We build storage servers and need an adapter card that joins them to a Fibre Channel network, with two 8 Gb/s optical ports, at 100,000 cards a year.
We assemble and test boards ourselves. Our suppliers cover machining, die casting, moulding, cable work, stamping, extrusion, plating, printing and bare boards.

1. Fit a PCIe x8 slot as a low-profile card: board at most 167.65 x 68.9 mm, 1.57 mm thick, key notch centred 57.15 mm from the bracket end. Parts may stand 14.47 mm above the board and 2.67 mm below it.
2. Come with a standard full-height bracket, 120 x 18.4 mm. A screwdriver must be enough to change it for a half-height one.
3. Take two SFP+ modules, 13.55 x 8.55 mm, each with a latch post 2.65 mm wide and 0.65 mm high. Staff swap them live from the rear aisle without tools.
4. A latched module holds against a 90 N pull on its cable. The latch still works after 100 swaps.
5. Our rear panels are tight: outside the bracket, the rigid parts of the ports must lie at least 0.8 mm above the board's component face.
6. Show link speed with three lamps a port, visible from behind and not to be mistaken for one another.
7. Draw at most 10 W with both modules.
8. Run without pause in 55 °C air moving at 2 m/s along the card. The air leaves by the server's own vents. The modules we stock are rated for 70 °C or 85 °C.
9. Meet class A radiated emissions with both ports running.
10. All plastic parts rated V0.
11. Metal and plastic parts, without the board and its electronics, should cost under 4 US dollars a card, tooling included.

The designer's answer:

The slot fixes the board's outline, the bracket's outside and the heights of the parts. My choices are how the ports, lamps and heat fit inside them. Three loads matter: 90 N pulling a module outward, the force of pressing a latch, and about 8 W in 55 °C air (5 W in the controller, the rest in the modules and converters).

**Two ports through a tight rear opening**

A shielded cage for a 13.55 x 8.55 module needs a mouth of about 14 x 8.95, so in 0.25 mm strip it is 14.5 x 9.45 outside. Two stacked cages would stand 18.9 mm high against the 14.47 allowed, so the ports sit side by side, 18 mm apart. That leaves 2.6 mm of bracket between their windows. I use two single cages, so one die makes both.

A cage flat on the board has its underside only 0.25 mm above it, and the brief asks for 0.8 mm outside the bracket. Raising the whole cage would lift the module's card out of line with the receptacle soldered to the board. Instead I tilt the cage 1 degree, mouth up, about the receptacle. That point is 42.5 mm behind the mouth, so the mouth rises 0.74 mm. Over the receptacle's 6 mm slot the tilt costs 0.1 mm, and the slot is 1.35 mm high for a 1.0 mm card. The legs grow longer towards the mouth to follow the slope.

The cage is spring-hard phosphor bronze, nickel plated, because its floor also carries the latch. The latch is a tab 5.1 mm wide, bent up 2.6 degrees, with a turned-down lip and a window for the module's post. From root to lip is 11.4 mm, which gives about 1.5 N/mm. Pushing it down 1.2 mm, its own rise plus the post, takes 1.7 N. The bracket's window has a dip that stops the tab. There the root sees 2.5 N x 11.4 mm / 0.053 mm³, about 540 MPa. That is high even for spring-hard strip, so the stop is needed and the 100 swaps must be tested.

Under a 90 N pull, the two strips beside the tab's window carry 90 / (2 x 1.05 x 0.25) = 171 MPa, before any bending. The load then spreads over 17 legs at about 5 N each, passes into the board, and goes through two screws to the bracket. The screw nearer the upper port takes about 61 N. Its ear, 4.6 x 0.86 mm beside the thread, sees 15 MPa of direct stress.

Cages soldered in the same reflow would hide the receptacles' joints from inspection. I give the legs press-fit eyes, 0.15 mm wider than their holes, and press the cages in after the joints have been inspected. The progressive die asks for one blank, long bends across the grain and a seam that locks itself. Four dovetails, low on one wall, do that.

**Closing the gap round each mouth**

The bracket's window clears the cage by 0.45 mm, and that ring would leak. Fingers cut from the cage's own strip would be far too stiff: at 0.25 mm they would press with about 40 N each. A separate collar of 0.05 mm stainless 301 has 13 arched fingers. The window presses each down by about 0.34 mm, for roughly 0.6 N. The collar's band sits behind the bracket and hooks into the cage's floor. Its fingers have to leave 7.4 mm open at the latch, which is about a tenth of a wavelength at 4.25 GHz. That is the weakest place in the shield.

**Three lamps in one narrow column**

Between the upper port's window and the bracket screw's head there are 7.0 mm. Three 2 mm holes side by side at 2.8 mm pitch need 7.6 mm, so the lamps stand in a column. Leaded lamps in a stacked holder would reach that height, but they need their own soldering step. I use chip LEDs, reflowed with everything else, under one clear polycarbonate light pipe a port.

Each of its three channels is 1.8 mm thick and turns through a right angle. The tightest has an inside radius of 3.1 mm. A ray along its inner side meets the outer wall at a sine of 3.1/4.9 = 0.633, just over the 0.631 that polycarbonate needs for total reflection. Rays that enter aslant can still leak there. The ties between the channels are only 0.8 mm thick, to pass little light. A white PBT cover shuts the pipe in and is heat-staked under the board.

**Heat without a heat sink**

The controller is a bought 31 mm flip-chip part with a nickel-plated copper lid. The lid alone cannot cool it: 930 mm² at 30 W/m²K would rise by 180 K for 5 W. Most of the heat must go through the balls into the board's planes. Both faces of the board together are about 0.0205 m². At 13 W/m²K, 8 W raises them by 30 K on average. I estimate the controller at 90 to 95 °C and the modules at about 75 °C, both still to be tested.

A finned sink would lower the controller's temperature, and there are 11.7 mm above the lid for one. I left it out for the cost target, though its price isn't worked out yet. The board has no holes for a sink's clip, so a later one would have to be glued on. The controller needs it if its rated temperature, which I have yet to set against my estimate, is lower.

**Board and bracket**

The board is eight-layer FR4, routed, with a 20-degree bevel on the finger edge. Converters, memories, fuses and the six LEDs come on reels and follow the schematic.

The bracket is 0.86 mm DC01 steel from a progressive die, nickel plated. Two windows leave little of its face, so I turn in its long edge by 2.8 mm. Beside a window, that makes the section roughly seven times stiffer. Two ears reach under the board for M3 x 4 screws driven from above. A standard nut, 2.4 mm under a 0.86 mm ear, would hang 3.26 mm below the board against the 2.67 allowed. I draw and tap a 1 mm collar in each ear instead, which gives 1.86 mm of thread. The screw's tip ends 2.43 mm below the board.

**Order of assembly**

The controller, receptacles and small parts are reflowed and inspected. Each collar slides onto its cage, and the cages are pressed into the board. The light pipes drop into their holes, and the covers go over them and are staked. The bracket slides on from the front, its windows riding up the fingers' front slopes, and two screws hold it. Die-cut polyester labels go on last.

**Check against the brief**

1. Slot: met. The board is 167.65 x 68.9 x 1.57 mm with the notch at 57.15 mm. Apart from the bracket, the highest part, the cover, stands 12.9 mm, and the lowest is the screw at 2.43 mm. That holds at nominal sizes: a screw at its long limit of 4.24 mm uses up the last 0.24 mm, and a thin board lets its tip lower still. So the screws' length needs a tighter limit, set by the thinnest board, and checking on receipt. The board is drawn at its greatest length and height, so their tolerances may only run downward.
2. Bracket: met, at 120.02 mm to the underside of its flange and 18.42 mm wide, held to the card by two screws. The half-height one isn't in the model yet; it needs the same windows, lamp holes and ears.
3. Modules: met for size, with 0.45 mm play in width and 0.40 mm in height. The module's bail frees the latch by hand. The cage has no spring to push the module out, so the bail must also pull it. Live swapping rests on the module's staggered contacts and the card's supply circuit, and is to be tested.
4. Pull and 100 swaps: to be tested. The direct stresses are moderate, but bending in the tab and at the roots of the bracket's ears adds to them. I have to work that out before release, and compare the tab's 540 MPa at its stop with the strip's yield strength. If it is too much, the tab must be longer.
5. Rear opening: met by the cage's rigid shell, 0.95 mm above the board at the bracket's face. Its springs reach lower: the latch's lip lies about 0.63 mm above the board when free and drops further when pressed, and the soft fingers also hang below the shell. So I want a trial fit in the tightest chassis, with the latch pressed to its stop, where the lip is about 1.1 mm below the board's face. If the panel blocks it, the lip or the cage's tilt must change.
6. Lamps: three a port are provided. Visibility and stray light are to be tested.
7. Power: 8 W by budget against 10 W, with 5 W for the controller and 3 W for modules and converters. The real draw is to be measured.
8. Heat: missed with modules rated 70 °C. By estimate, they fall short at 55 °C inlet, and only the 85 °C ones can suit. I am holding back the card's release until you agree to fit only those to it. The controller and the 85 °C modules are still to be tested.
9. Emissions: to be tested, with the opening at the latch the first place to look.
10. V0 plastics: to be confirmed. Pipe and cover are in V0 grades, whose rating must hold at their thinnest as moulded, 0.8 mm, and the receptacles are ordered with V0 housings. The labels are 0.1 mm thick, so I order them in flame-retardant polyester of class VTM-0, the counterpart of V0 for thin films. Whether that class will do for labels is for you to say.
11. Cost: not costed. Parts and tooling must be quoted at 100,000 a year before release. One cage die for both ports and no heat sink serve it, while the light pipes and their covers add to it.

design.py (build123d, millimetres) builds the pieces and their assembly, and ends with product, the parts list, where each made piece names the folder of its shop programs.

FILE: design.py
"""Dual-port 8 Gb Fibre Channel host bus adapter: a low-profile PCIe x8 card on a full-height bracket."""
from math import radians, tan

from build123d import *


# Board, PCIe CEM low profile: x from the bracket's end, y from the fingers' edge, z from the underside
BOARD_L, BOARD_H, BOARD_T = 167.65, 68.9, 1.57
SHOULDER_Y, TAB_Y, ROUTER_R = 12.75, 4.5, 1
FRONT_TAB_X, GUARD_TAB_X = 15, (33.35, 41.35)
KEY_X, KEY_W, KEY_DEPTH = 57.15, 1.9, 8.4
EDGE_X = (KEY_X - 12.15, KEY_X + 39.15)
EDGE_CHAMFER, BEVEL_ANGLE, BEVEL_DEPTH = 0.5, 20, 1.2
SCREW_X, SCREW_YS, SCREW_HOLE = 7.2, (9.8, 63.7), 3.2
TOOLING_HOLES, TOOLING_D = [(17.5, 63.9), (162.9, 63.9), (162.9, 16.4)], 3.2
# Service headers, left empty: first hole, columns, rows, pitch, hole
HEADERS = {"module bus": ((26.8, 63.6), 5, 2, 2.54, 1.0), "JTAG": ((40.8, 64.2), 6, 2, 1.27, 0.65),
           "flash": ((104.3, 63.2), 5, 2, 1.27, 0.65), "console": ((114.3, 63.1), 4, 1, 2.54, 1.0),
           "boot": ((58.9, 19.4), 2, 1, 2.54, 1.0)}
TEST_POINTS = [(43.6, 56.2), (37.4, 16.8), (136.6, 62), (124.3, 57.4), (130, 48), (121.8, 43.4), (115.5, 33.1),
               (118.7, 33.1), (121.9, 33.1), (130.2, 26.9), (133.4, 26.9), (136.6, 25), (154.4, 44.7), (143.5, 17.5)]
TEST_HOLE = 1.0

# Bracket, PCIe CEM full height, in the board's coordinates
SHEET, BEND_R = 0.86, 0.5
FACE_X, FLANGE_Y, EDGE_Z = -1.9, 104.86, -1
BRACKET_L, BRACKET_W = 120.02, 18.42
TOP_Z, MID_Z, TIP_Y = EDGE_Z + BRACKET_W, EDGE_Z + BRACKET_W / 2, FLANGE_Y - BRACKET_L
TONGUE_W, TONGUE_Y, TONGUE_R = 10.2, FLANGE_Y - 112.75, 1.5
ROUND_HOLE_D, ROUND_HOLE_Y = 4.75, FLANGE_Y - 107
FLANGE_L, FLANGE_W, FLANGE_R = 11.43, 19.05, 1.2
FLANGE_TOP = TOP_Z - 2.54
FLANGE_LOW = FLANGE_TOP - FLANGE_W
NECK_Y = 101.7
SLOT_W, SLOT_X, SLOT_Z = 4.42, FACE_X - 5.08, FLANGE_LOW + 3.17
NOTCH_W, NOTCH_DEPTH, NOTCH_Z, NOTCH_R = 3.05, 4.4, FLANGE_TOP - 9.9, 0.8
RIB_YS, RIB_DEPTH, RIB_R = (7.6, 99.2), 2.8, 1
RELIEF_W, CORNER_R = 1.4, 0.5
EAR_W, EAR_END = 7.6, SCREW_X + 3.8
THREAD_D, COLLAR_H = 3, 1  # tapped collars under the board

# Cage, SFP+ (SFF-8432), of the kind for PCI cards: tilted mouth up about its receptacle, to pass the chassis's opening.
# x from the mouth, y from its middle, z from the board's top at the receptacle
PORT_X, PORT_YS, TILT = -4.3, (46.2, 28.2), 1
MOUTH_W, MOUTH_H, CAGE_L = 14, 8.95, 48.8
CAGE_T, STANDOFF = 0.25, 0.25
CAGE_R = 0.5  # the tightest bend that the strip bears
GRAIN_R = 0.75  # for the rear wall, pins and latch tab, whose bends run along the strip's grain
CAGE_W, CAGE_H, CORNER = MOUTH_W + 2 * CAGE_T, MOUTH_H + 2 * CAGE_T, CAGE_R + CAGE_T
CAGE_MID, CAGE_TOP, FLOOR_MID = STANDOFF + CAGE_H / 2, STANDOFF + CAGE_H, STANDOFF + CAGE_T / 2
REAR_X, SIDE_Y = CAGE_L - CAGE_T / 2, (MOUTH_W + CAGE_T) / 2
SOCKET_X, SLOPE = REAR_X - 6.2, tan(radians(TILT))
SEAM_Z, SEAM_GAP, SLIT = 1.5, 0.02, 0.3  # dovetails lock the seam, low on the far wall, and are coined tight
DOVETAIL_XS, DOVETAIL_NECK, DOVETAIL_W, DOVETAIL_H, DOVETAIL_R = (3, 7.5, 16.5, 26.5), 1.8, 2.8, 1.4, 0.2
TUBE_L, REAR_TOP = CAGE_L - GRAIN_R - CAGE_T, CAGE_TOP - GRAIN_R - CAGE_T
WALL_L, WALL_TOP = CAGE_L - CAGE_T - SEAM_GAP, REAR_TOP - SLIT  # the rear wall covers the walls' ends
FLOOR_L, FOLD_L = 30, 15  # the floor ends at its pins, and its fold from the near wall before the first leg
VENT_D, VENT_X, VENT_PITCH, VENT_ROW = 2, 12.6, 8.9, 4
VENTS = [(VENT_X + VENT_PITCH * (k + abs(row) / 2), row * VENT_ROW) for k in range(4) for row in (-1, 0, 1)]
LATCH_W, LATCH_L, LATCH_GAP = 5.1, 13, 0.6
ROOT_X, LATCH_RISE, LATCH_TURN = 12.5, 2.6, 7.9  # degrees: bent up to press on the module, and down to its stop
LIP_X, LIP_L, LIP_ANGLE = 1.1, 1.35, 45  # the lip reaches lower than the module's latch post
CATCH_X, CATCH_W, CATCH_L, CATCH_R = 2.3, 3, 3.2, 0.3  # window for the SFP latch post, 2.65 x 2.6 x 0.65

# SFP host board pattern (INF-8074), 20 holes: press-fit legs (x, side, hole) along the walls, and two pins on the floor
LEG_HOLE, GROUND_HOLE = 1.05, 0.95
SIDE_LEGS = sorted([(REAR_X - 2.1 - 5 * k, 1 if k % 2 else -1, LEG_HOLE) for k in range(8)]
                   + [(REAR_X - ahead, side, GROUND_HOLE) for ahead in (4.6, 9.6, 14.3) for side in (-1, 1)])
REAR_LEGS = (-4.8, 0, 4.8)
PIN_X, PIN_YS, PIN_W, PIN_TIP_Z, PIN_POINT = REAR_X - 17.1, (-3.95, 1.45), 0.8, -1.4, 0.2
SPARE_HOLE = (REAR_X - 37.1, -1.45)  # the third floor hole lies under the latch tab and stays empty
# Eye-of-needle legs before the holes squeeze them, as (beyond the hole's radius, depth); the eye outruns the swell
LEG = [(-0.05, 0), (0.075, 0.6), (0.075, 1), (-0.1, 1.9), (-0.35, 2.35)]
HEEL_W, BEAM_W, EYE_L, EYE_DEPTH = 1.6, 0.3, 2.1, 0.8
LEG_ROOM_W, LEG_ROOM_Y, FLOOR_EDGE = HEEL_W + 2 * SLIT, 3.3, 6.2  # what the legs leave open in the floor

# Spring collar: from a band behind the bracket, fingers arch forward through the window, and their tips slide on the cage
SPRING_T, SPRING_R = 0.05, 0.4
BAND_X, BAND_L, RISE_X, CREST_X, FINGER_H = 8.9, 1.2, 8.7, 2.9, 0.75
TIP_X, ROOF_FINGERS, SIDE_FINGERS, COLLAR_GAP = 1.2, 5, 3, 7.4
HOOK_Y, HOOK_R, HOOK_ROOM = 3.4, 0.2, BAND_L + 0.1  # the band's ends hook into notches beside the latch tab
WINDOW_GAP = 0.45
WINDOW_W, WINDOW_H = CAGE_W + 2 * WINDOW_GAP, CAGE_H + 2 * WINDOW_GAP
WINDOW_Z = BOARD_T + CAGE_MID + (SOCKET_X - CREST_X) * SLOPE
WINDOW_DIP, DIP_FLANK = 0.5, 0.4  # room under the latch tab, and its stop

# Receptacle, SFF-8071, 20 contacts at 0.8
SOCKET_SIZE, CONTACT_PITCH = (7.4, 11.2, 5.4), 0.8
SOCKET_PEG_Y, SOCKET_PEG_HOLE, TAIL_X, ROW_SHIFT = 4.8, 1.55, 4.1, 0.2
CARD_SLOT, CARD_Z = (6, 9.4, 1.35), CAGE_MID - 1.52  # level with the card of a module that is centred in the cage

# Lamps: x as on the board, y from the lamp's middle, z from the board's top
LAMP_YS = (PORT_YS[0] + 11, PORT_YS[1] - 11)
LAMP_ZS, LAMP_HOLE = (5.4, 8.2, 11), 2
PIPE_W, PIPE_FOOT, NOSE_D, NOSE_X, PIPE_X = 1.8, 1.2, 1.4, FACE_X - 0.1, -0.6
LED_XS, PIPE_RADII = (10.5, 14.5, 18.5), (4, 6.8, 9.6)  # wide enough for total reflection
TIE_W, TIE_T, TIE_Z, POST_L = 1.1, 0.8, 1.6, 8  # thin ties let little light from channel to channel
PIPE_PEGS, PIPE_PEG_HOLE, PIPE_PEG_L = (2.6, 6.6), 1.5, 2  # locating pegs
COVER_XS, COVER_W, COVER_H, COVER_WALL, COVER_R = (-0.9, 22.4), 3.9, 12.9, 0.8, 0.9
FOOT_W, FOOT_H, COVER_INNER_R, DRAFT, SHUT_OFF = 5, 1.5, 0.2, 0.5, 3
COVER_PEGS, COVER_PEG_HOLE = [(4.6, -1.8), (20.6, 1.8)], 1.4
PEG_PLAY, STAKE_D, STAKE_H = 0.2, 2.4, 0.5  # the cover's pegs are heat-staked under the board

# Controller and its lid, from the board's top
CHIP_AT, CHIP_W, BALLS, BALL_H, SUBSTRATE_T = (83.6, 39.1), 31, 30, 0.5, 1
DIE_W, DIE_T, BOND_W = 12, 0.72, 11.5  # thermal adhesive fills the rest of the way to the lid
CHIP_WATTS, CARD_WATTS = 5, 8  # the card's watts are with two modules
LID_W, LID_T, LID_R, CROWN_W, CROWN_H, CROWN_R = 30.5, 0.5, 0.6, 23, 0.8, 0.8
INDEX_D, INDEX_AT = 1, (-13.6, 13.6)

# Labels
LABEL_L, LABEL_W, LABEL_T, LABEL_R = 31.75, 6.35, 0.1, 1
SEAL_L, SEAL_W = 13, 9
SERIAL_AT, PART_AT, SEAL_AT, ADDRESS_AT = (83.3, 17.4), (164.2, 40.4), (57.6, 63.6), (81.3, 6.6)

MIN_Z = (Align.CENTER, Align.CENTER, Align.MIN)


def rounded(corners):
    """A face from corners (x, y) or (x, y, radius)."""
    with BuildSketch() as face:
        Polygon(*[c[:2] for c in corners], align=None)
        for c in corners:
            if len(c) > 2:
                fillet(face.vertices().sort_by_distance((*c[:2], 0))[0], c[2])
    return face.sketch


def bent(points, thickness, radius):
    """The section of a strip along its middle line, bent to an inside radius."""
    with BuildSketch() as section:
        with BuildLine():
            FilletPolyline(*points, radius=radius + thickness / 2)
        trace(line_width=thickness)
    return section.sketch


def header_holes(name):
    (x, y), columns, rows, pitch, _ = HEADERS[name]
    return [(x + c * pitch, y - r * pitch) for c in range(columns) for r in range(rows)]


def cage_holes():
    """The host pattern, as (x, y, hole)."""
    return ([(x, side * SIDE_Y, hole) for x, side, hole in SIDE_LEGS] + [(REAR_X, y, GROUND_HOLE) for y in REAR_LEGS]
            + [(PIN_X, y, LEG_HOLE) for y in PIN_YS] + [(*SPARE_HOLE, LEG_HOLE)])


def board_outline():
    left, right, c, slot_r = *EDGE_X, EDGE_CHAMFER, 1.8
    key_a, key_b, key_r = KEY_X - KEY_W / 2, KEY_X + KEY_W / 2, 0.9
    return rounded([(0, TAB_Y), (FRONT_TAB_X, TAB_Y), (FRONT_TAB_X, SHOULDER_Y, ROUTER_R),
                    (GUARD_TAB_X[0], SHOULDER_Y, ROUTER_R), (GUARD_TAB_X[0], TAB_Y), (GUARD_TAB_X[1], TAB_Y),
                    (GUARD_TAB_X[1], SHOULDER_Y, slot_r), (left, SHOULDER_Y, slot_r), (left, c), (left + c, 0),
                    (key_a - c, 0), (key_a, c), (key_a, KEY_DEPTH, key_r), (key_b, KEY_DEPTH, key_r), (key_b, c),
                    (key_b + c, 0), (right - c, 0), (right, c), (right, SHOULDER_Y, ROUTER_R),
                    (BOARD_L, SHOULDER_Y), (BOARD_L, BOARD_H), (0, BOARD_H)])


def make_board():
    holes = [([(SCREW_X, y) for y in SCREW_YS], SCREW_HOLE), (TOOLING_HOLES, TOOLING_D), (TEST_POINTS, TEST_HOLE),
             *[([(PORT_X + x, port + y) for port in PORT_YS], d) for x, y, d in cage_holes()],
             ([(PORT_X + SOCKET_X, port + s * SOCKET_PEG_Y) for port in PORT_YS for s in (-1, 1)], SOCKET_PEG_HOLE),
             ([(x, lamp) for lamp in LAMP_YS for x in PIPE_PEGS], PIPE_PEG_HOLE),
             ([(x, lamp + y) for lamp in LAMP_YS for x, y in COVER_PEGS], COVER_PEG_HOLE),
             *[(header_holes(name), header[-1]) for name, header in HEADERS.items()]]
    with BuildPart() as board:
        with BuildSketch():
            add(board_outline())
            for places, d in holes:
                with Locations(*places):
                    Circle(d / 2, mode=Mode.SUBTRACT)
        extrude(amount=BOARD_T)
        rise = BEVEL_DEPTH * tan(radians(BEVEL_ANGLE))
        with BuildSketch(Plane.YZ):
            Polygon((0, 0), (BEVEL_DEPTH, 0), (0, rise), align=None)
            Polygon((0, BOARD_T), (0, BOARD_T - rise), (BEVEL_DEPTH, BOARD_T), align=None)
        extrude(amount=BOARD_L, mode=Mode.SUBTRACT)
    return board.part


def bracket_edges():
    """The face's lower and upper edge as (y, z, radius), from tongue to flange, with the roots of ears and rib."""
    root, r = SHEET + BEND_R, CORNER_R
    taper_y = TONGUE_Y + (BRACKET_W - TONGUE_W) / 2
    lower = [(TIP_Y, MID_Z - TONGUE_W / 2, TONGUE_R), (TONGUE_Y, MID_Z - TONGUE_W / 2), (taper_y, EDGE_Z, r)]
    for y in SCREW_YS:
        a, b, deep = y - EAR_W / 2, y + EAR_W / 2, BEND_R + 0.6
        lower += [(a - RELIEF_W, EDGE_Z, r), (a - RELIEF_W, deep, r), (a, deep, r), (a, BEND_R),
                  (b, BEND_R), (b, deep, r), (b + RELIEF_W, deep, r), (b + RELIEF_W, EDGE_Z, r)]
    lower += [(NECK_Y - (EDGE_Z - FLANGE_LOW), EDGE_Z, r), (NECK_Y, FLANGE_LOW, r)]
    a, b, deep = *RIB_YS, TOP_Z - root - 0.6
    upper = [(TIP_Y, MID_Z + TONGUE_W / 2, TONGUE_R), (TONGUE_Y, MID_Z + TONGUE_W / 2), (taper_y, TOP_Z, r),
             (a - RELIEF_W, TOP_Z, r), (a - RELIEF_W, deep, r), (a, deep, r), (a, TOP_Z - root),
             (b, TOP_Z - root), (b, deep + 0.2), (b + deep + 0.2 - FLANGE_TOP, FLANGE_TOP, r)]
    return lower, upper


def window_outline():
    """A port's window about the cage's middle, as (y, z, radius)."""
    w, h, dip, r = WINDOW_W / 2, WINDOW_H / 2, LATCH_W / 2 + 0.3, 0.4
    return [(w, -h, r), (w, h, r), (-w, h, r), (-w, -h, r), (-dip - DIP_FLANK, -h),
            (-dip, -h - WINDOW_DIP), (dip, -h - WINDOW_DIP), (dip + DIP_FLANK, -h)]


def make_bracket():
    mid_x, end_x, root = FACE_X + SHEET / 2, FACE_X - FLANGE_L, SHEET + BEND_R
    lower, upper = bracket_edges()
    with BuildPart() as bracket:
        with BuildSketch(Plane.XY.offset(FLANGE_LOW)):  # tongue, face and flange
            add(bent([(mid_x, TIP_Y), (mid_x, FLANGE_Y + SHEET / 2), (end_x, FLANGE_Y + SHEET / 2)], SHEET, BEND_R))
        extrude(amount=TOP_Z - FLANGE_LOW)
        with BuildSketch(Plane.YZ):
            add(rounded(lower + [(FLANGE_Y + 1, FLANGE_LOW), (FLANGE_Y + 1, FLANGE_TOP)] + upper[::-1]))
            with Locations(*[(y, WINDOW_Z) for y in PORT_YS]):
                add(rounded(window_outline()), mode=Mode.SUBTRACT)
            with Locations(*[(y, BOARD_T + z) for y in LAMP_YS for z in LAMP_ZS]):
                Circle(LAMP_HOLE / 2, mode=Mode.SUBTRACT)
            with Locations((ROUND_HOLE_Y, MID_Z)):
                Circle(ROUND_HOLE_D / 2, mode=Mode.SUBTRACT)
        extrude(amount=2 * end_x, mode=Mode.INTERSECT)
        fillet(bracket.edges().filter_by(Axis.Y).group_by(Axis.X)[0], FLANGE_R)
        with BuildSketch(Plane.XZ.offset(-FLANGE_Y)):  # screw slot and locating notch
            with Locations((SLOT_X, FLANGE_LOW)):
                SlotCenterToCenter(2 * (SLOT_Z - FLANGE_LOW), SLOT_W, rotation=90)
            with Locations((end_x, NOTCH_Z)):
                RectangleRounded(2 * NOTCH_DEPTH, NOTCH_W, NOTCH_R)
        extrude(amount=-SHEET, mode=Mode.SUBTRACT)
        with BuildSketch(Plane.XZ.offset(-RIB_YS[1])):  # edge rib
            add(bent([(mid_x, TOP_Z - root - 0.2), (mid_x, TOP_Z - SHEET / 2),
                      (FACE_X + RIB_DEPTH, TOP_Z - SHEET / 2)], SHEET, BEND_R))
        extrude(amount=RIB_YS[1] - RIB_YS[0])
        fillet(bracket.edges().filter_by(Axis.Z).group_by(Axis.X)[-1], RIB_R)
        for y in SCREW_YS:  # ears under the board
            with BuildSketch(Plane.XZ.offset(-y)):
                add(bent([(mid_x, BEND_R + 0.1), (mid_x, -SHEET / 2), (EAR_END, -SHEET / 2)], SHEET, BEND_R))
            extrude(amount=EAR_W / 2, both=True)
        fillet(bracket.edges().filter_by(Axis.Z).group_by(Axis.X)[-1], TONGUE_R)
        with Locations(*[(SCREW_X, y, -SHEET - COLLAR_H) for y in SCREW_YS]):
            Cylinder((THREAD_D + SHEET) / 2, COLLAR_H, align=MIN_Z)
            Cylinder(THREAD_D / 2, COLLAR_H + SHEET, align=MIN_Z, mode=Mode.SUBTRACT)
    return bracket.part


def seat(x):
    """The height of the board's top under the tilted cage."""
    return (x - SOCKET_X) * SLOPE


def leg_outline(x, hole, top):
    """A press-fit leg as (across, z): from the wall's edge at top to its heel on the board, and down through the hole."""
    half = [(HEEL_W / 2, top), (HEEL_W / 2, seat(x)), *[(hole / 2 + out, seat(x) - deep) for out, deep in LEG]]
    return [(-u, z) for u, z in half] + half[::-1]


def leg_face(x, hole, top):
    with BuildSketch() as leg:
        Polygon(*leg_outline(x, hole, top), align=None)
        with Locations((0, seat(x) - EYE_DEPTH)):
            SlotOverall(EYE_L, hole - 2 * BEAM_W, rotation=90, mode=Mode.SUBTRACT)
    return leg.sketch


def legs_beside_floor(side):
    return [x for x, s, _ in SIDE_LEGS if s == side and x < FLOOR_L]


def dovetail(x, gap):
    """A socket in the far wall, or with the seam's gap its tail on the floor's upturned edge, as (x, z, radius)."""
    neck, head, z = DOVETAIL_NECK / 2 - gap, DOVETAIL_W / 2 - gap, SEAM_Z - gap
    return [(x + u, z + h, DOVETAIL_R) for u, h in ((-neck, 0), (-head, DOVETAIL_H), (head, DOVETAIL_H), (neck, 0))]


def below_seam(gap):
    tails = [corner for x in DOVETAIL_XS for corner in dovetail(x, gap)]
    return rounded([(0, 0), (FLOOR_L, 0), (FLOOR_L, SEAM_Z - gap), *tails[::-1], (0, SEAM_Z - gap)])

def make_cage():
    foot = STANDOFF + CORNER
    with BuildPart() as cage:
        with BuildSketch(Plane.YZ):  # floor, walls and roof
            with Locations((0, CAGE_MID)):
                RectangleRounded(CAGE_W, CAGE_H, CORNER)
                RectangleRounded(MOUTH_W, MOUTH_H, CAGE_R, mode=Mode.SUBTRACT)
        extrude(amount=TUBE_L)
        with BuildSketch(Plane.XZ.offset(-SIDE_Y)):  # the dovetailed seam
            add(below_seam(0))
            add(below_seam(SEAM_GAP), mode=Mode.SUBTRACT)
        extrude(amount=CAGE_T, both=True, mode=Mode.SUBTRACT)
        with BuildSketch():  # openings in the floor: near legs, latch and the collar's hooks
            with Locations((FOLD_L, -CAGE_W)):
                Rectangle(CAGE_L, CAGE_W - FLOOR_EDGE, align=Align.MIN)
            with Locations(*[(x, -LEG_ROOM_Y) for x in legs_beside_floor(-1)]):
                Rectangle(LEG_ROOM_W, CAGE_W, align=(Align.CENTER, Align.MAX))
            with Locations((FLOOR_L, 0)):
                Rectangle(CAGE_L, CAGE_W, align=(Align.MIN, Align.CENTER))
            with Locations(*[(0, s * (LATCH_W + LATCH_GAP) / 2) for s in (-1, 1)]):
                SlotOverall(2 * LATCH_L, LATCH_GAP)
            Rectangle(2 * (ROOT_X + 0.1), LATCH_W + LATCH_GAP)
            with Locations((BAND_X + BAND_L / 2, 0)):
                Rectangle(HOOK_ROOM, COLLAR_GAP)
        extrude(amount=foot, mode=Mode.SUBTRACT)
        with BuildSketch():  # the far legs and skirt reach through the floor's upturned edge
            with Locations(*[(x, FLOOR_EDGE) for x in legs_beside_floor(1)]):
                Rectangle(LEG_ROOM_W, CORNER * 2, align=(Align.CENTER, Align.MIN))
            with Locations((FLOOR_L, FLOOR_EDGE)):
                Rectangle(CAGE_L, CORNER * 2, align=Align.MIN)
        extrude(amount=SEAM_Z, mode=Mode.SUBTRACT)
        for y in PIN_YS:  # pins that locate the floor's end
            with BuildSketch(Plane.XZ.offset(-y)):
                add(bent([(FLOOR_L, FLOOR_MID), (PIN_X, FLOOR_MID), (PIN_X, PIN_TIP_Z)], CAGE_T, GRAIN_R))
            extrude(amount=PIN_W / 2, both=True)
        chamfer(cage.edges().filter_by(Axis.X).group_by(Axis.Z)[0], PIN_POINT)
        with BuildSketch(Plane.XZ):  # the latch tab with its lead-in
            knee = Vector(LIP_X, FLOOR_MID + (ROOT_X - LIP_X) * tan(radians(LATCH_RISE)))
            tip = knee + Vector(-LIP_L, 0).rotate(Axis.Z, LIP_ANGLE - LATCH_RISE)
            add(bent([tip, knee, (ROOT_X, FLOOR_MID), (ROOT_X + 0.1, FLOOR_MID)], CAGE_T, GRAIN_R))
        extrude(amount=LATCH_W / 2, both=True)
        with BuildSketch():
            with Locations((CATCH_X + CATCH_L / 2, 0)):
                RectangleRounded(CATCH_L, CATCH_W, CATCH_R)
        extrude(amount=CAGE_MID, mode=Mode.SUBTRACT)
        with BuildSketch(Plane.XZ):  # rear wall
            add(bent([(TUBE_L - 1, CAGE_TOP - CAGE_T / 2), (REAR_X, CAGE_TOP - CAGE_T / 2), (REAR_X, foot)],
                     CAGE_T, GRAIN_R))
        extrude(amount=CAGE_W / 2 - CORNER, both=True)
        for side, start, top in ((-1, FOLD_L + SLIT, foot), (1, FLOOR_L + SLIT, SEAM_Z)):  # skirts and legs
            with BuildSketch(Plane.XZ.offset(-side * SIDE_Y)):
                with Locations((start, STANDOFF)):
                    Rectangle(TUBE_L - start, top - STANDOFF, align=Align.MIN)
                with Locations((TUBE_L, STANDOFF)):
                    Rectangle(WALL_L - TUBE_L, WALL_TOP - STANDOFF, align=Align.MIN)
                for x, hole in [(x, hole) for x, s, hole in SIDE_LEGS if s == side]:
                    with Locations((x, 0)):
                        Rectangle(HEEL_W, 2 * top, mode=Mode.SUBTRACT)
                        add(leg_face(x, hole, top))
            extrude(amount=CAGE_T / 2, both=True)
        with BuildSketch(Plane.YZ.offset(REAR_X)):  # the rear wall's full width and its legs
            with Locations((0, STANDOFF)):
                Rectangle(CAGE_W, WALL_TOP - STANDOFF, align=(Align.CENTER, Align.MIN))
            with Locations(*[(y, 0) for y in REAR_LEGS]):
                Rectangle(HEEL_W, 2 * foot, mode=Mode.SUBTRACT)
                add(leg_face(REAR_X, GROUND_HOLE, foot))
        extrude(amount=CAGE_T / 2, both=True)
        with Locations(*[(x, y, CAGE_TOP) for x, y in VENTS]):
            Cylinder(VENT_D / 2, 4 * CAGE_T, mode=Mode.SUBTRACT)
    return cage.part


def finger_spans(flat, count):
    """Where each of count fingers begins and ends across a flat of the collar, from its middle."""
    pitch = (flat + SLIT) / count
    return [(k * pitch - flat / 2, (k + 1) * pitch - SLIT - flat / 2) for k in range(count)]


def make_collar():
    roof, wall = CAGE_W - 2 * CORNER, CAGE_H - 2 * CORNER
    floor = [(-roof / 2, -COLLAR_GAP / 2), (COLLAR_GAP / 2, roof / 2)]
    sides = [(0, CAGE_H, finger_spans(roof, ROOF_FINGERS)), (180, CAGE_H, floor),
             (90, CAGE_W, finger_spans(wall, SIDE_FINGERS)), (270, CAGE_W, finger_spans(wall, SIDE_FINGERS))]
    with BuildPart() as collar:
        with BuildSketch(Plane.YZ.offset(BAND_X)):  # band, open at the latch tab, and its hooks
            RectangleRounded(CAGE_W + 2 * SPRING_T, CAGE_H + 2 * SPRING_T, CORNER + SPRING_T)
            RectangleRounded(CAGE_W, CAGE_H, CORNER, mode=Mode.SUBTRACT)
            with Locations((0, -CAGE_H / 2)):
                Rectangle(COLLAR_GAP, 1, mode=Mode.SUBTRACT)
                for s in (-1, 1):
                    add(bent([(s * roof / 2, -SPRING_T / 2), (s * HOOK_Y, -SPRING_T / 2), (s * HOOK_Y, CAGE_T)],
                             SPRING_T, HOOK_R))
        extrude(amount=BAND_L)
        for turn, across, spans in sides:  # fingers, drawn free: the window presses their crests down by a third of a mm
            z = (across + SPRING_T) / 2
            finger = bent([(TIP_X, z), (CREST_X, z + FINGER_H), (RISE_X, z), (BAND_X, z)], SPRING_T, SPRING_R)
            for start, end in spans:
                with BuildSketch(Plane.XZ.rotated((turn, 0, 0)).offset(start)):
                    add(finger)
                extrude(amount=end - start)
    return collar.part


def make_light_pipe():
    with BuildPart() as pipe:
        with BuildSketch(Plane.XZ):  # a channel from each LED to its nose, and the foot
            for x, z, r in zip(LED_XS, LAMP_ZS, PIPE_RADII):
                add(bent([(PIPE_X, z), (x, z), (x, PIPE_FOOT)], PIPE_W, r - PIPE_W / 2))
            with Locations((PIPE_X, 0)):
                Rectangle(POST_L - PIPE_X, TIE_Z + TIE_W, align=Align.MIN)
        extrude(amount=PIPE_W / 2, both=True)
        with BuildSketch(Plane.XZ):  # a post and a bar tie them
            with Locations((PIPE_X, TIE_Z)):
                Rectangle(TIE_W, LAMP_ZS[-1] - TIE_Z, align=Align.MIN)
                Rectangle(LED_XS[-1] - PIPE_X, TIE_W, align=Align.MIN)
        extrude(amount=TIE_T / 2, both=True)
        with BuildSketch(Plane.YZ.offset(PIPE_X)):
            with Locations(*[(0, z) for z in LAMP_ZS]):
                Circle(NOSE_D / 2)
        extrude(amount=NOSE_X - PIPE_X)
        chamfer(pipe.edges().group_by(Axis.X)[0], 0.3)
        with Locations(*[(x, 0, -PIPE_PEG_L) for x in PIPE_PEGS]):
            Cylinder((PIPE_PEG_HOLE - PEG_PLAY) / 2, PIPE_PEG_L, align=MIN_Z)
        chamfer(pipe.edges().group_by(Axis.Z)[0], 0.3)
    return pipe.part


def cover_block(inset):
    """The cover's drafted outside, or with inset = its wall, the room inside it; the front leans back."""
    front, rear = COVER_XS
    with BuildPart() as block:
        with BuildSketch():
            with Locations((front - 1, 0)):
                Rectangle(rear - inset - front + 1, COVER_W - 2 * inset, align=(Align.MIN, Align.CENTER))
        extrude(amount=COVER_H - inset, taper=DRAFT)
        if inset:
            fillet(block.edges().filter_by(lambda e: e.center().Z > 0 and e.center().X > front), COVER_INNER_R)
        else:
            fillet(block.edges().group_by(Axis.Z)[-1].filter_by(Axis.X), COVER_R)
            with BuildSketch():
                with Locations((front - 1, 0)):
                    Rectangle(rear - front + 1, FOOT_W, align=(Align.MIN, Align.CENTER))
            extrude(amount=FOOT_H, taper=DRAFT)
            fillet(block.edges().filter_by(Axis.X).group_by(Axis.Z)[1].sort_by(Axis.Y)[1:-1], COVER_INNER_R)
        split(bisect_by=Plane((front, 0, 0), z_dir=Vector(1, 0, 0).rotate(Axis.Y, SHUT_OFF)))
    return block.part


def make_cover(staked=True):
    """The cover as staked, or as moulded, with the heads' plastic still in its straight pegs."""
    peg_d = COVER_PEG_HOLE - PEG_PLAY
    end_d, end_h = (STAKE_D, STAKE_H) if staked else (peg_d, STAKE_H * (STAKE_D / peg_d) ** 2)
    with BuildPart() as cover:
        add(cover_block(0))
        add(cover_block(COVER_WALL), mode=Mode.SUBTRACT)
        with Locations(*[(x, y, -BOARD_T) for x, y in COVER_PEGS]):
            Cylinder(peg_d / 2, BOARD_T, align=MIN_Z)
            Cylinder(end_d / 2, end_h, align=(Align.CENTER, Align.CENTER, Align.MAX))
        chamfer(cover.edges().group_by(Axis.Z)[0], 0.2)
    return cover.part


def make_lid():
    with BuildPart() as lid:
        with BuildSketch():
            RectangleRounded(LID_W, LID_W, LID_R)
            with Locations(INDEX_AT):
                Circle(INDEX_D / 2, mode=Mode.SUBTRACT)
        extrude(amount=LID_T)
        for z, mode in ((LID_T, Mode.ADD), (0, Mode.SUBTRACT)):  # the crown over the die
            with BuildSketch(Plane.XY.offset(z)):
                RectangleRounded(CROWN_W + 2 * CROWN_H, CROWN_W + 2 * CROWN_H, CROWN_R + CROWN_H)
            extrude(amount=CROWN_H, taper=45, mode=mode)
    return lid.part


def make_label(length=LABEL_L, width=LABEL_W):
    with BuildPart() as label:
        with BuildSketch():
            RectangleRounded(length, width, LABEL_R)
        extrude(amount=LABEL_T)
    return label.part


def make_seal():
    return make_label(SEAL_L, SEAL_W)


def make_controller():
    with BuildPart() as chip:
        Box(BALLS - 0.4, BALLS - 0.4, BALL_H, align=MIN_Z)
        with Locations((0, 0, BALL_H)):
            Box(CHIP_W, CHIP_W, SUBSTRATE_T, align=MIN_Z)
            Box(DIE_W, DIE_W, SUBSTRATE_T + DIE_T, align=MIN_Z)
            Box(BOND_W, BOND_W, SUBSTRATE_T + CROWN_H, align=MIN_Z)
    return chip.part


def make_receptacle():
    with BuildPart() as socket:
        Box(*SOCKET_SIZE, align=MIN_Z)
        with Locations((-SOCKET_SIZE[0] / 2, 0, CARD_Z)):
            Box(2 * CARD_SLOT[0], *CARD_SLOT[1:], mode=Mode.SUBTRACT)
        for s in (-1, 1):  # lower row with its tails in front, upper row with its tails behind
            with Locations((s * TAIL_X, s * ROW_SHIFT, 0)), GridLocations(0, CONTACT_PITCH, 1, 10):
                Box(1.4, 0.3, 0.25, align=MIN_Z)
            with Locations((-0.5, s * ROW_SHIFT, CARD_Z + s * CARD_SLOT[2] / 2)), GridLocations(0, CONTACT_PITCH, 1, 10):
                Cylinder(0.35, 0.3, rotation=(90, 0, 0))
        with Locations(*[(0, s * SOCKET_PEG_Y, -1) for s in (-1, 1)]):
            Cylinder(0.7, 1, align=MIN_Z)
    return socket.part


def make_screw():
    with BuildPart() as screw:  # ISO 7045 M3 x 4
        Cylinder(2.8, 2.4, align=MIN_Z)
        fillet(screw.edges().sort_by(Axis.Z)[-1], 1.2)
        with Locations((0, 0, 2.4)):
            Box(3, 0.7, 2.6, mode=Mode.SUBTRACT)
            Box(0.7, 3, 2.6, mode=Mode.SUBTRACT)
        with Locations((0, 0, -4)):
            Cylinder(THREAD_D / 2, 4, align=MIN_Z)
    return screw.part


if __name__ == "__main__":
    UNDER = -FLANGE_LOW  # the flange's corner is the lowest point
    TOP = UNDER + BOARD_T
    ports = [Location((PORT_X, y, TOP - seat(0)), (0, TILT, 0)) for y in PORT_YS]
    cage, collar, socket, screw = make_cage(), make_collar(), make_receptacle(), make_screw()
    pipe, cover, label = make_light_pipe(), make_cover(), make_label()
    assembly = Compound(children=[
        Location((0, 0, UNDER)) * make_board(),  # Board-1
        Location((0, 0, UNDER)) * make_bracket(),  # Bracket-1
        *[Location((SCREW_X, y, TOP)) * screw for y in SCREW_YS],  # Screw
        *[port * cage for port in ports],  # Cage
        *[port * Location((0, 0, CAGE_MID)) * collar for port in ports],  # Spring collar
        *[Location((PORT_X + SOCKET_X, y, TOP)) * socket for y in PORT_YS],  # Receptacle
        *[Location((0, y, TOP)) * pipe for y in LAMP_YS],  # Light pipe
        *[Location((0, y, TOP)) * cover for y in LAMP_YS],  # Pipe cover
        Location((*CHIP_AT, TOP)) * make_controller(),  # Controller-1
        Location((*CHIP_AT, TOP + BALL_H + SUBSTRATE_T)) * make_lid(),  # Heat spreader-1
        Location((*SERIAL_AT, TOP)) * label,  # Label-1
        Location((*PART_AT, TOP), (0, 0, 90)) * label,  # Label-2
        Location((FACE_X, ADDRESS_AT[0], UNDER + ADDRESS_AT[1]), (0, -90, 90)) * label,  # Label-3
        Location((*SEAL_AT, TOP)) * make_seal(),  # Security label-1
    ])

    def both(name):
        return [f"{name}-1", f"{name}-2"]

    def on_latch(port, x):
        return list((port * Location((x, 0, FLOOR_MID + (ROOT_X - x) * tan(radians(LATCH_RISE))))).position)

    product = {
        "name": "Dual-port 8 Gb Fibre Channel host bus adapter",
        "yearly": 100000,
        "pieces": {
            "Board": {"folder": "board", "material": "FR4", "finish": "#1f6b45 plastic"},  # solder mask
            "Bracket": {"folder": "bracket", "material": "steel DC01", "finish": "nickel"},
            "Cage": {"folder": "cage", "material": "phosphor bronze", "finish": "nickel"},  # spring-hard
            "Spring collar": {"folder": "collar", "material": "stainless spring steel 301", "finish": "stainless steel",
                              "flexible": True},
            "Light pipe": {"folder": "light_pipe", "material": "PC V0", "finish": "clear"},
            "Pipe cover": {"folder": "cover", "material": "PBT-GF30 V0", "finish": "white plastic", "set": True},
            # the chip's maker stamps this lid and sells the chip with it on
            "Heat spreader": {"folder": "lid", "material": "copper", "finish": "nickel"},
            # the film of both kinds of label is flame-retardant, class VTM-0
            "Label": {"folder": "label", "material": "PET", "finish": "white plastic"},
            "Security label": {"folder": "seal", "material": "PET", "finish": "#2b3a4e plastic"},
            "Screw": {"bought": "ISO7045 M3x4"},
            "Receptacle": {"bought": "SFP+ receptacle, 20 contacts, surface mount, SFF-8071, V0", "finish": "black plastic",
                           "material": "PPS-GF40", "grams": 0.8},
            "Controller": {"bought": f"Fibre Channel controller chip, flip-chip BGA 31 x 31, {CHIP_WATTS} W",
                           "finish": "#1c2420 plastic", "grams": 4},
        },
        "bodies": {"card": ["Board-1"]},
        "joins": [*[[copy, "Board-1", "solder"] for copy in ["Controller-1", *both("Receptacle")]],
                  *[[copy, "Board-1", "press"] for copy in both("Cage")],
                  *[[copy, "Board-1", "stake"] for copy in both("Pipe cover")],  # each cover shuts its light pipe in
                  *[[a, b, "snap"] for a, b in zip(both("Spring collar"), both("Cage"))],
                  *[[copy, "Board-1", "glue"] for copy in [*both("Label"), "Security label-1"]],
                  ["Label-3", "Bracket-1", "glue"], ["Heat spreader-1", "Controller-1", "glue"]],
        "limbs": [{"name": f"latch {n}", "of": f"Cage-{n}",
                   "box": [[-0.5, -(LATCH_W + LATCH_GAP) / 2, -1], [ROOT_X, (LATCH_W + LATCH_GAP) / 2, 2]],
                   "at": on_latch(port, ROOT_X), "axis": [0, -1, 0], "range": [0, LATCH_TURN]}
                  for n, port in enumerate(ports, 1)],
        "stops": [{"joint": f"latch {n}", "at": LATCH_TURN, "between": [f"latch {n}", "Bracket-1"]} for n in (1, 2)],
        # controller and receptacles are reflowed in one pass with the board's small parts
        "order": [{"put": ["Board-1"]},
                  {"group": "controller", "steps": [{"put": ["Controller-1"]},
                                                    {"put": ["Heat spreader-1"], "from": [0, 0, 1], "travel": 10}]},
                  {"put": ["@controller"], "from": [0, 0, 1], "travel": 15},
                  {"put": both("Receptacle"), "from": [0, 0, 1], "travel": 15},
                  *[step for n in (1, 2) for step in (
                      {"group": f"port {n}", "steps": [{"put": [f"Cage-{n}"]},
                                                       {"put": [f"Spring collar-{n}"], "from": [-1, 0, SLOPE], "travel": 15}]},
                      {"put": [f"@port {n}"], "from": [0, 0, 1], "travel": 20})],
                  {"put": both("Light pipe"), "from": [0, 0, 1], "travel": 20},
                  {"put": both("Pipe cover"), "from": [0, 0, 1], "travel": 20},
                  {"put": ["Bracket-1"], "from": [-1, 0, 0], "travel": 25},
                  {"put": both("Screw"), "from": [0, 0, 1], "travel": 20},
                  {"put": [*both("Label"), "Security label-1"], "from": [0, 0, 1], "travel": 15},
                  {"put": ["Label-3"], "from": [-1, 0, 0], "travel": 15}],
        "show": [{"move": {"latch 1": LATCH_TURN}, "seconds": 0.8}, {"move": {"latch 1": 0}, "seconds": 0.4},
                 {"move": {"latch 2": LATCH_TURN}, "seconds": 0.8}, {"move": {"latch 2": 0}, "seconds": 0.4},
                 {"light": True, "seconds": 3.5}],
        "stands": False, "mounted": ["Bracket-1"], "part_of": "server",  # the slot holds the card's edge too
        "spec": {"mates": [["Board-1", "PCIe card"], ["Bracket-1", "PCIe bracket"], ["Cage-1", "SFP cage"]],
                 "swap": {"pull": [0, 1, 0], "grip": "Bracket-1", "tools": True},  # with the server off
                 # the least that the server must blow along the slot and out of its own vents, for modules rated 85 C
                 "air": {"in": [1, 0, 0], "watts": CARD_WATTS, "m_s": 2, "inlet": 55, "rise": 3},
                 "loads": [{"on": "Cage-1", "newtons": 90, "way": [-1, 0, 0], "at": on_latch(ports[0], CATCH_X)}],
                 "volts": 12, "watts": CARD_WATTS, "ambient": 55, "celsius": [0, 55]},
    }
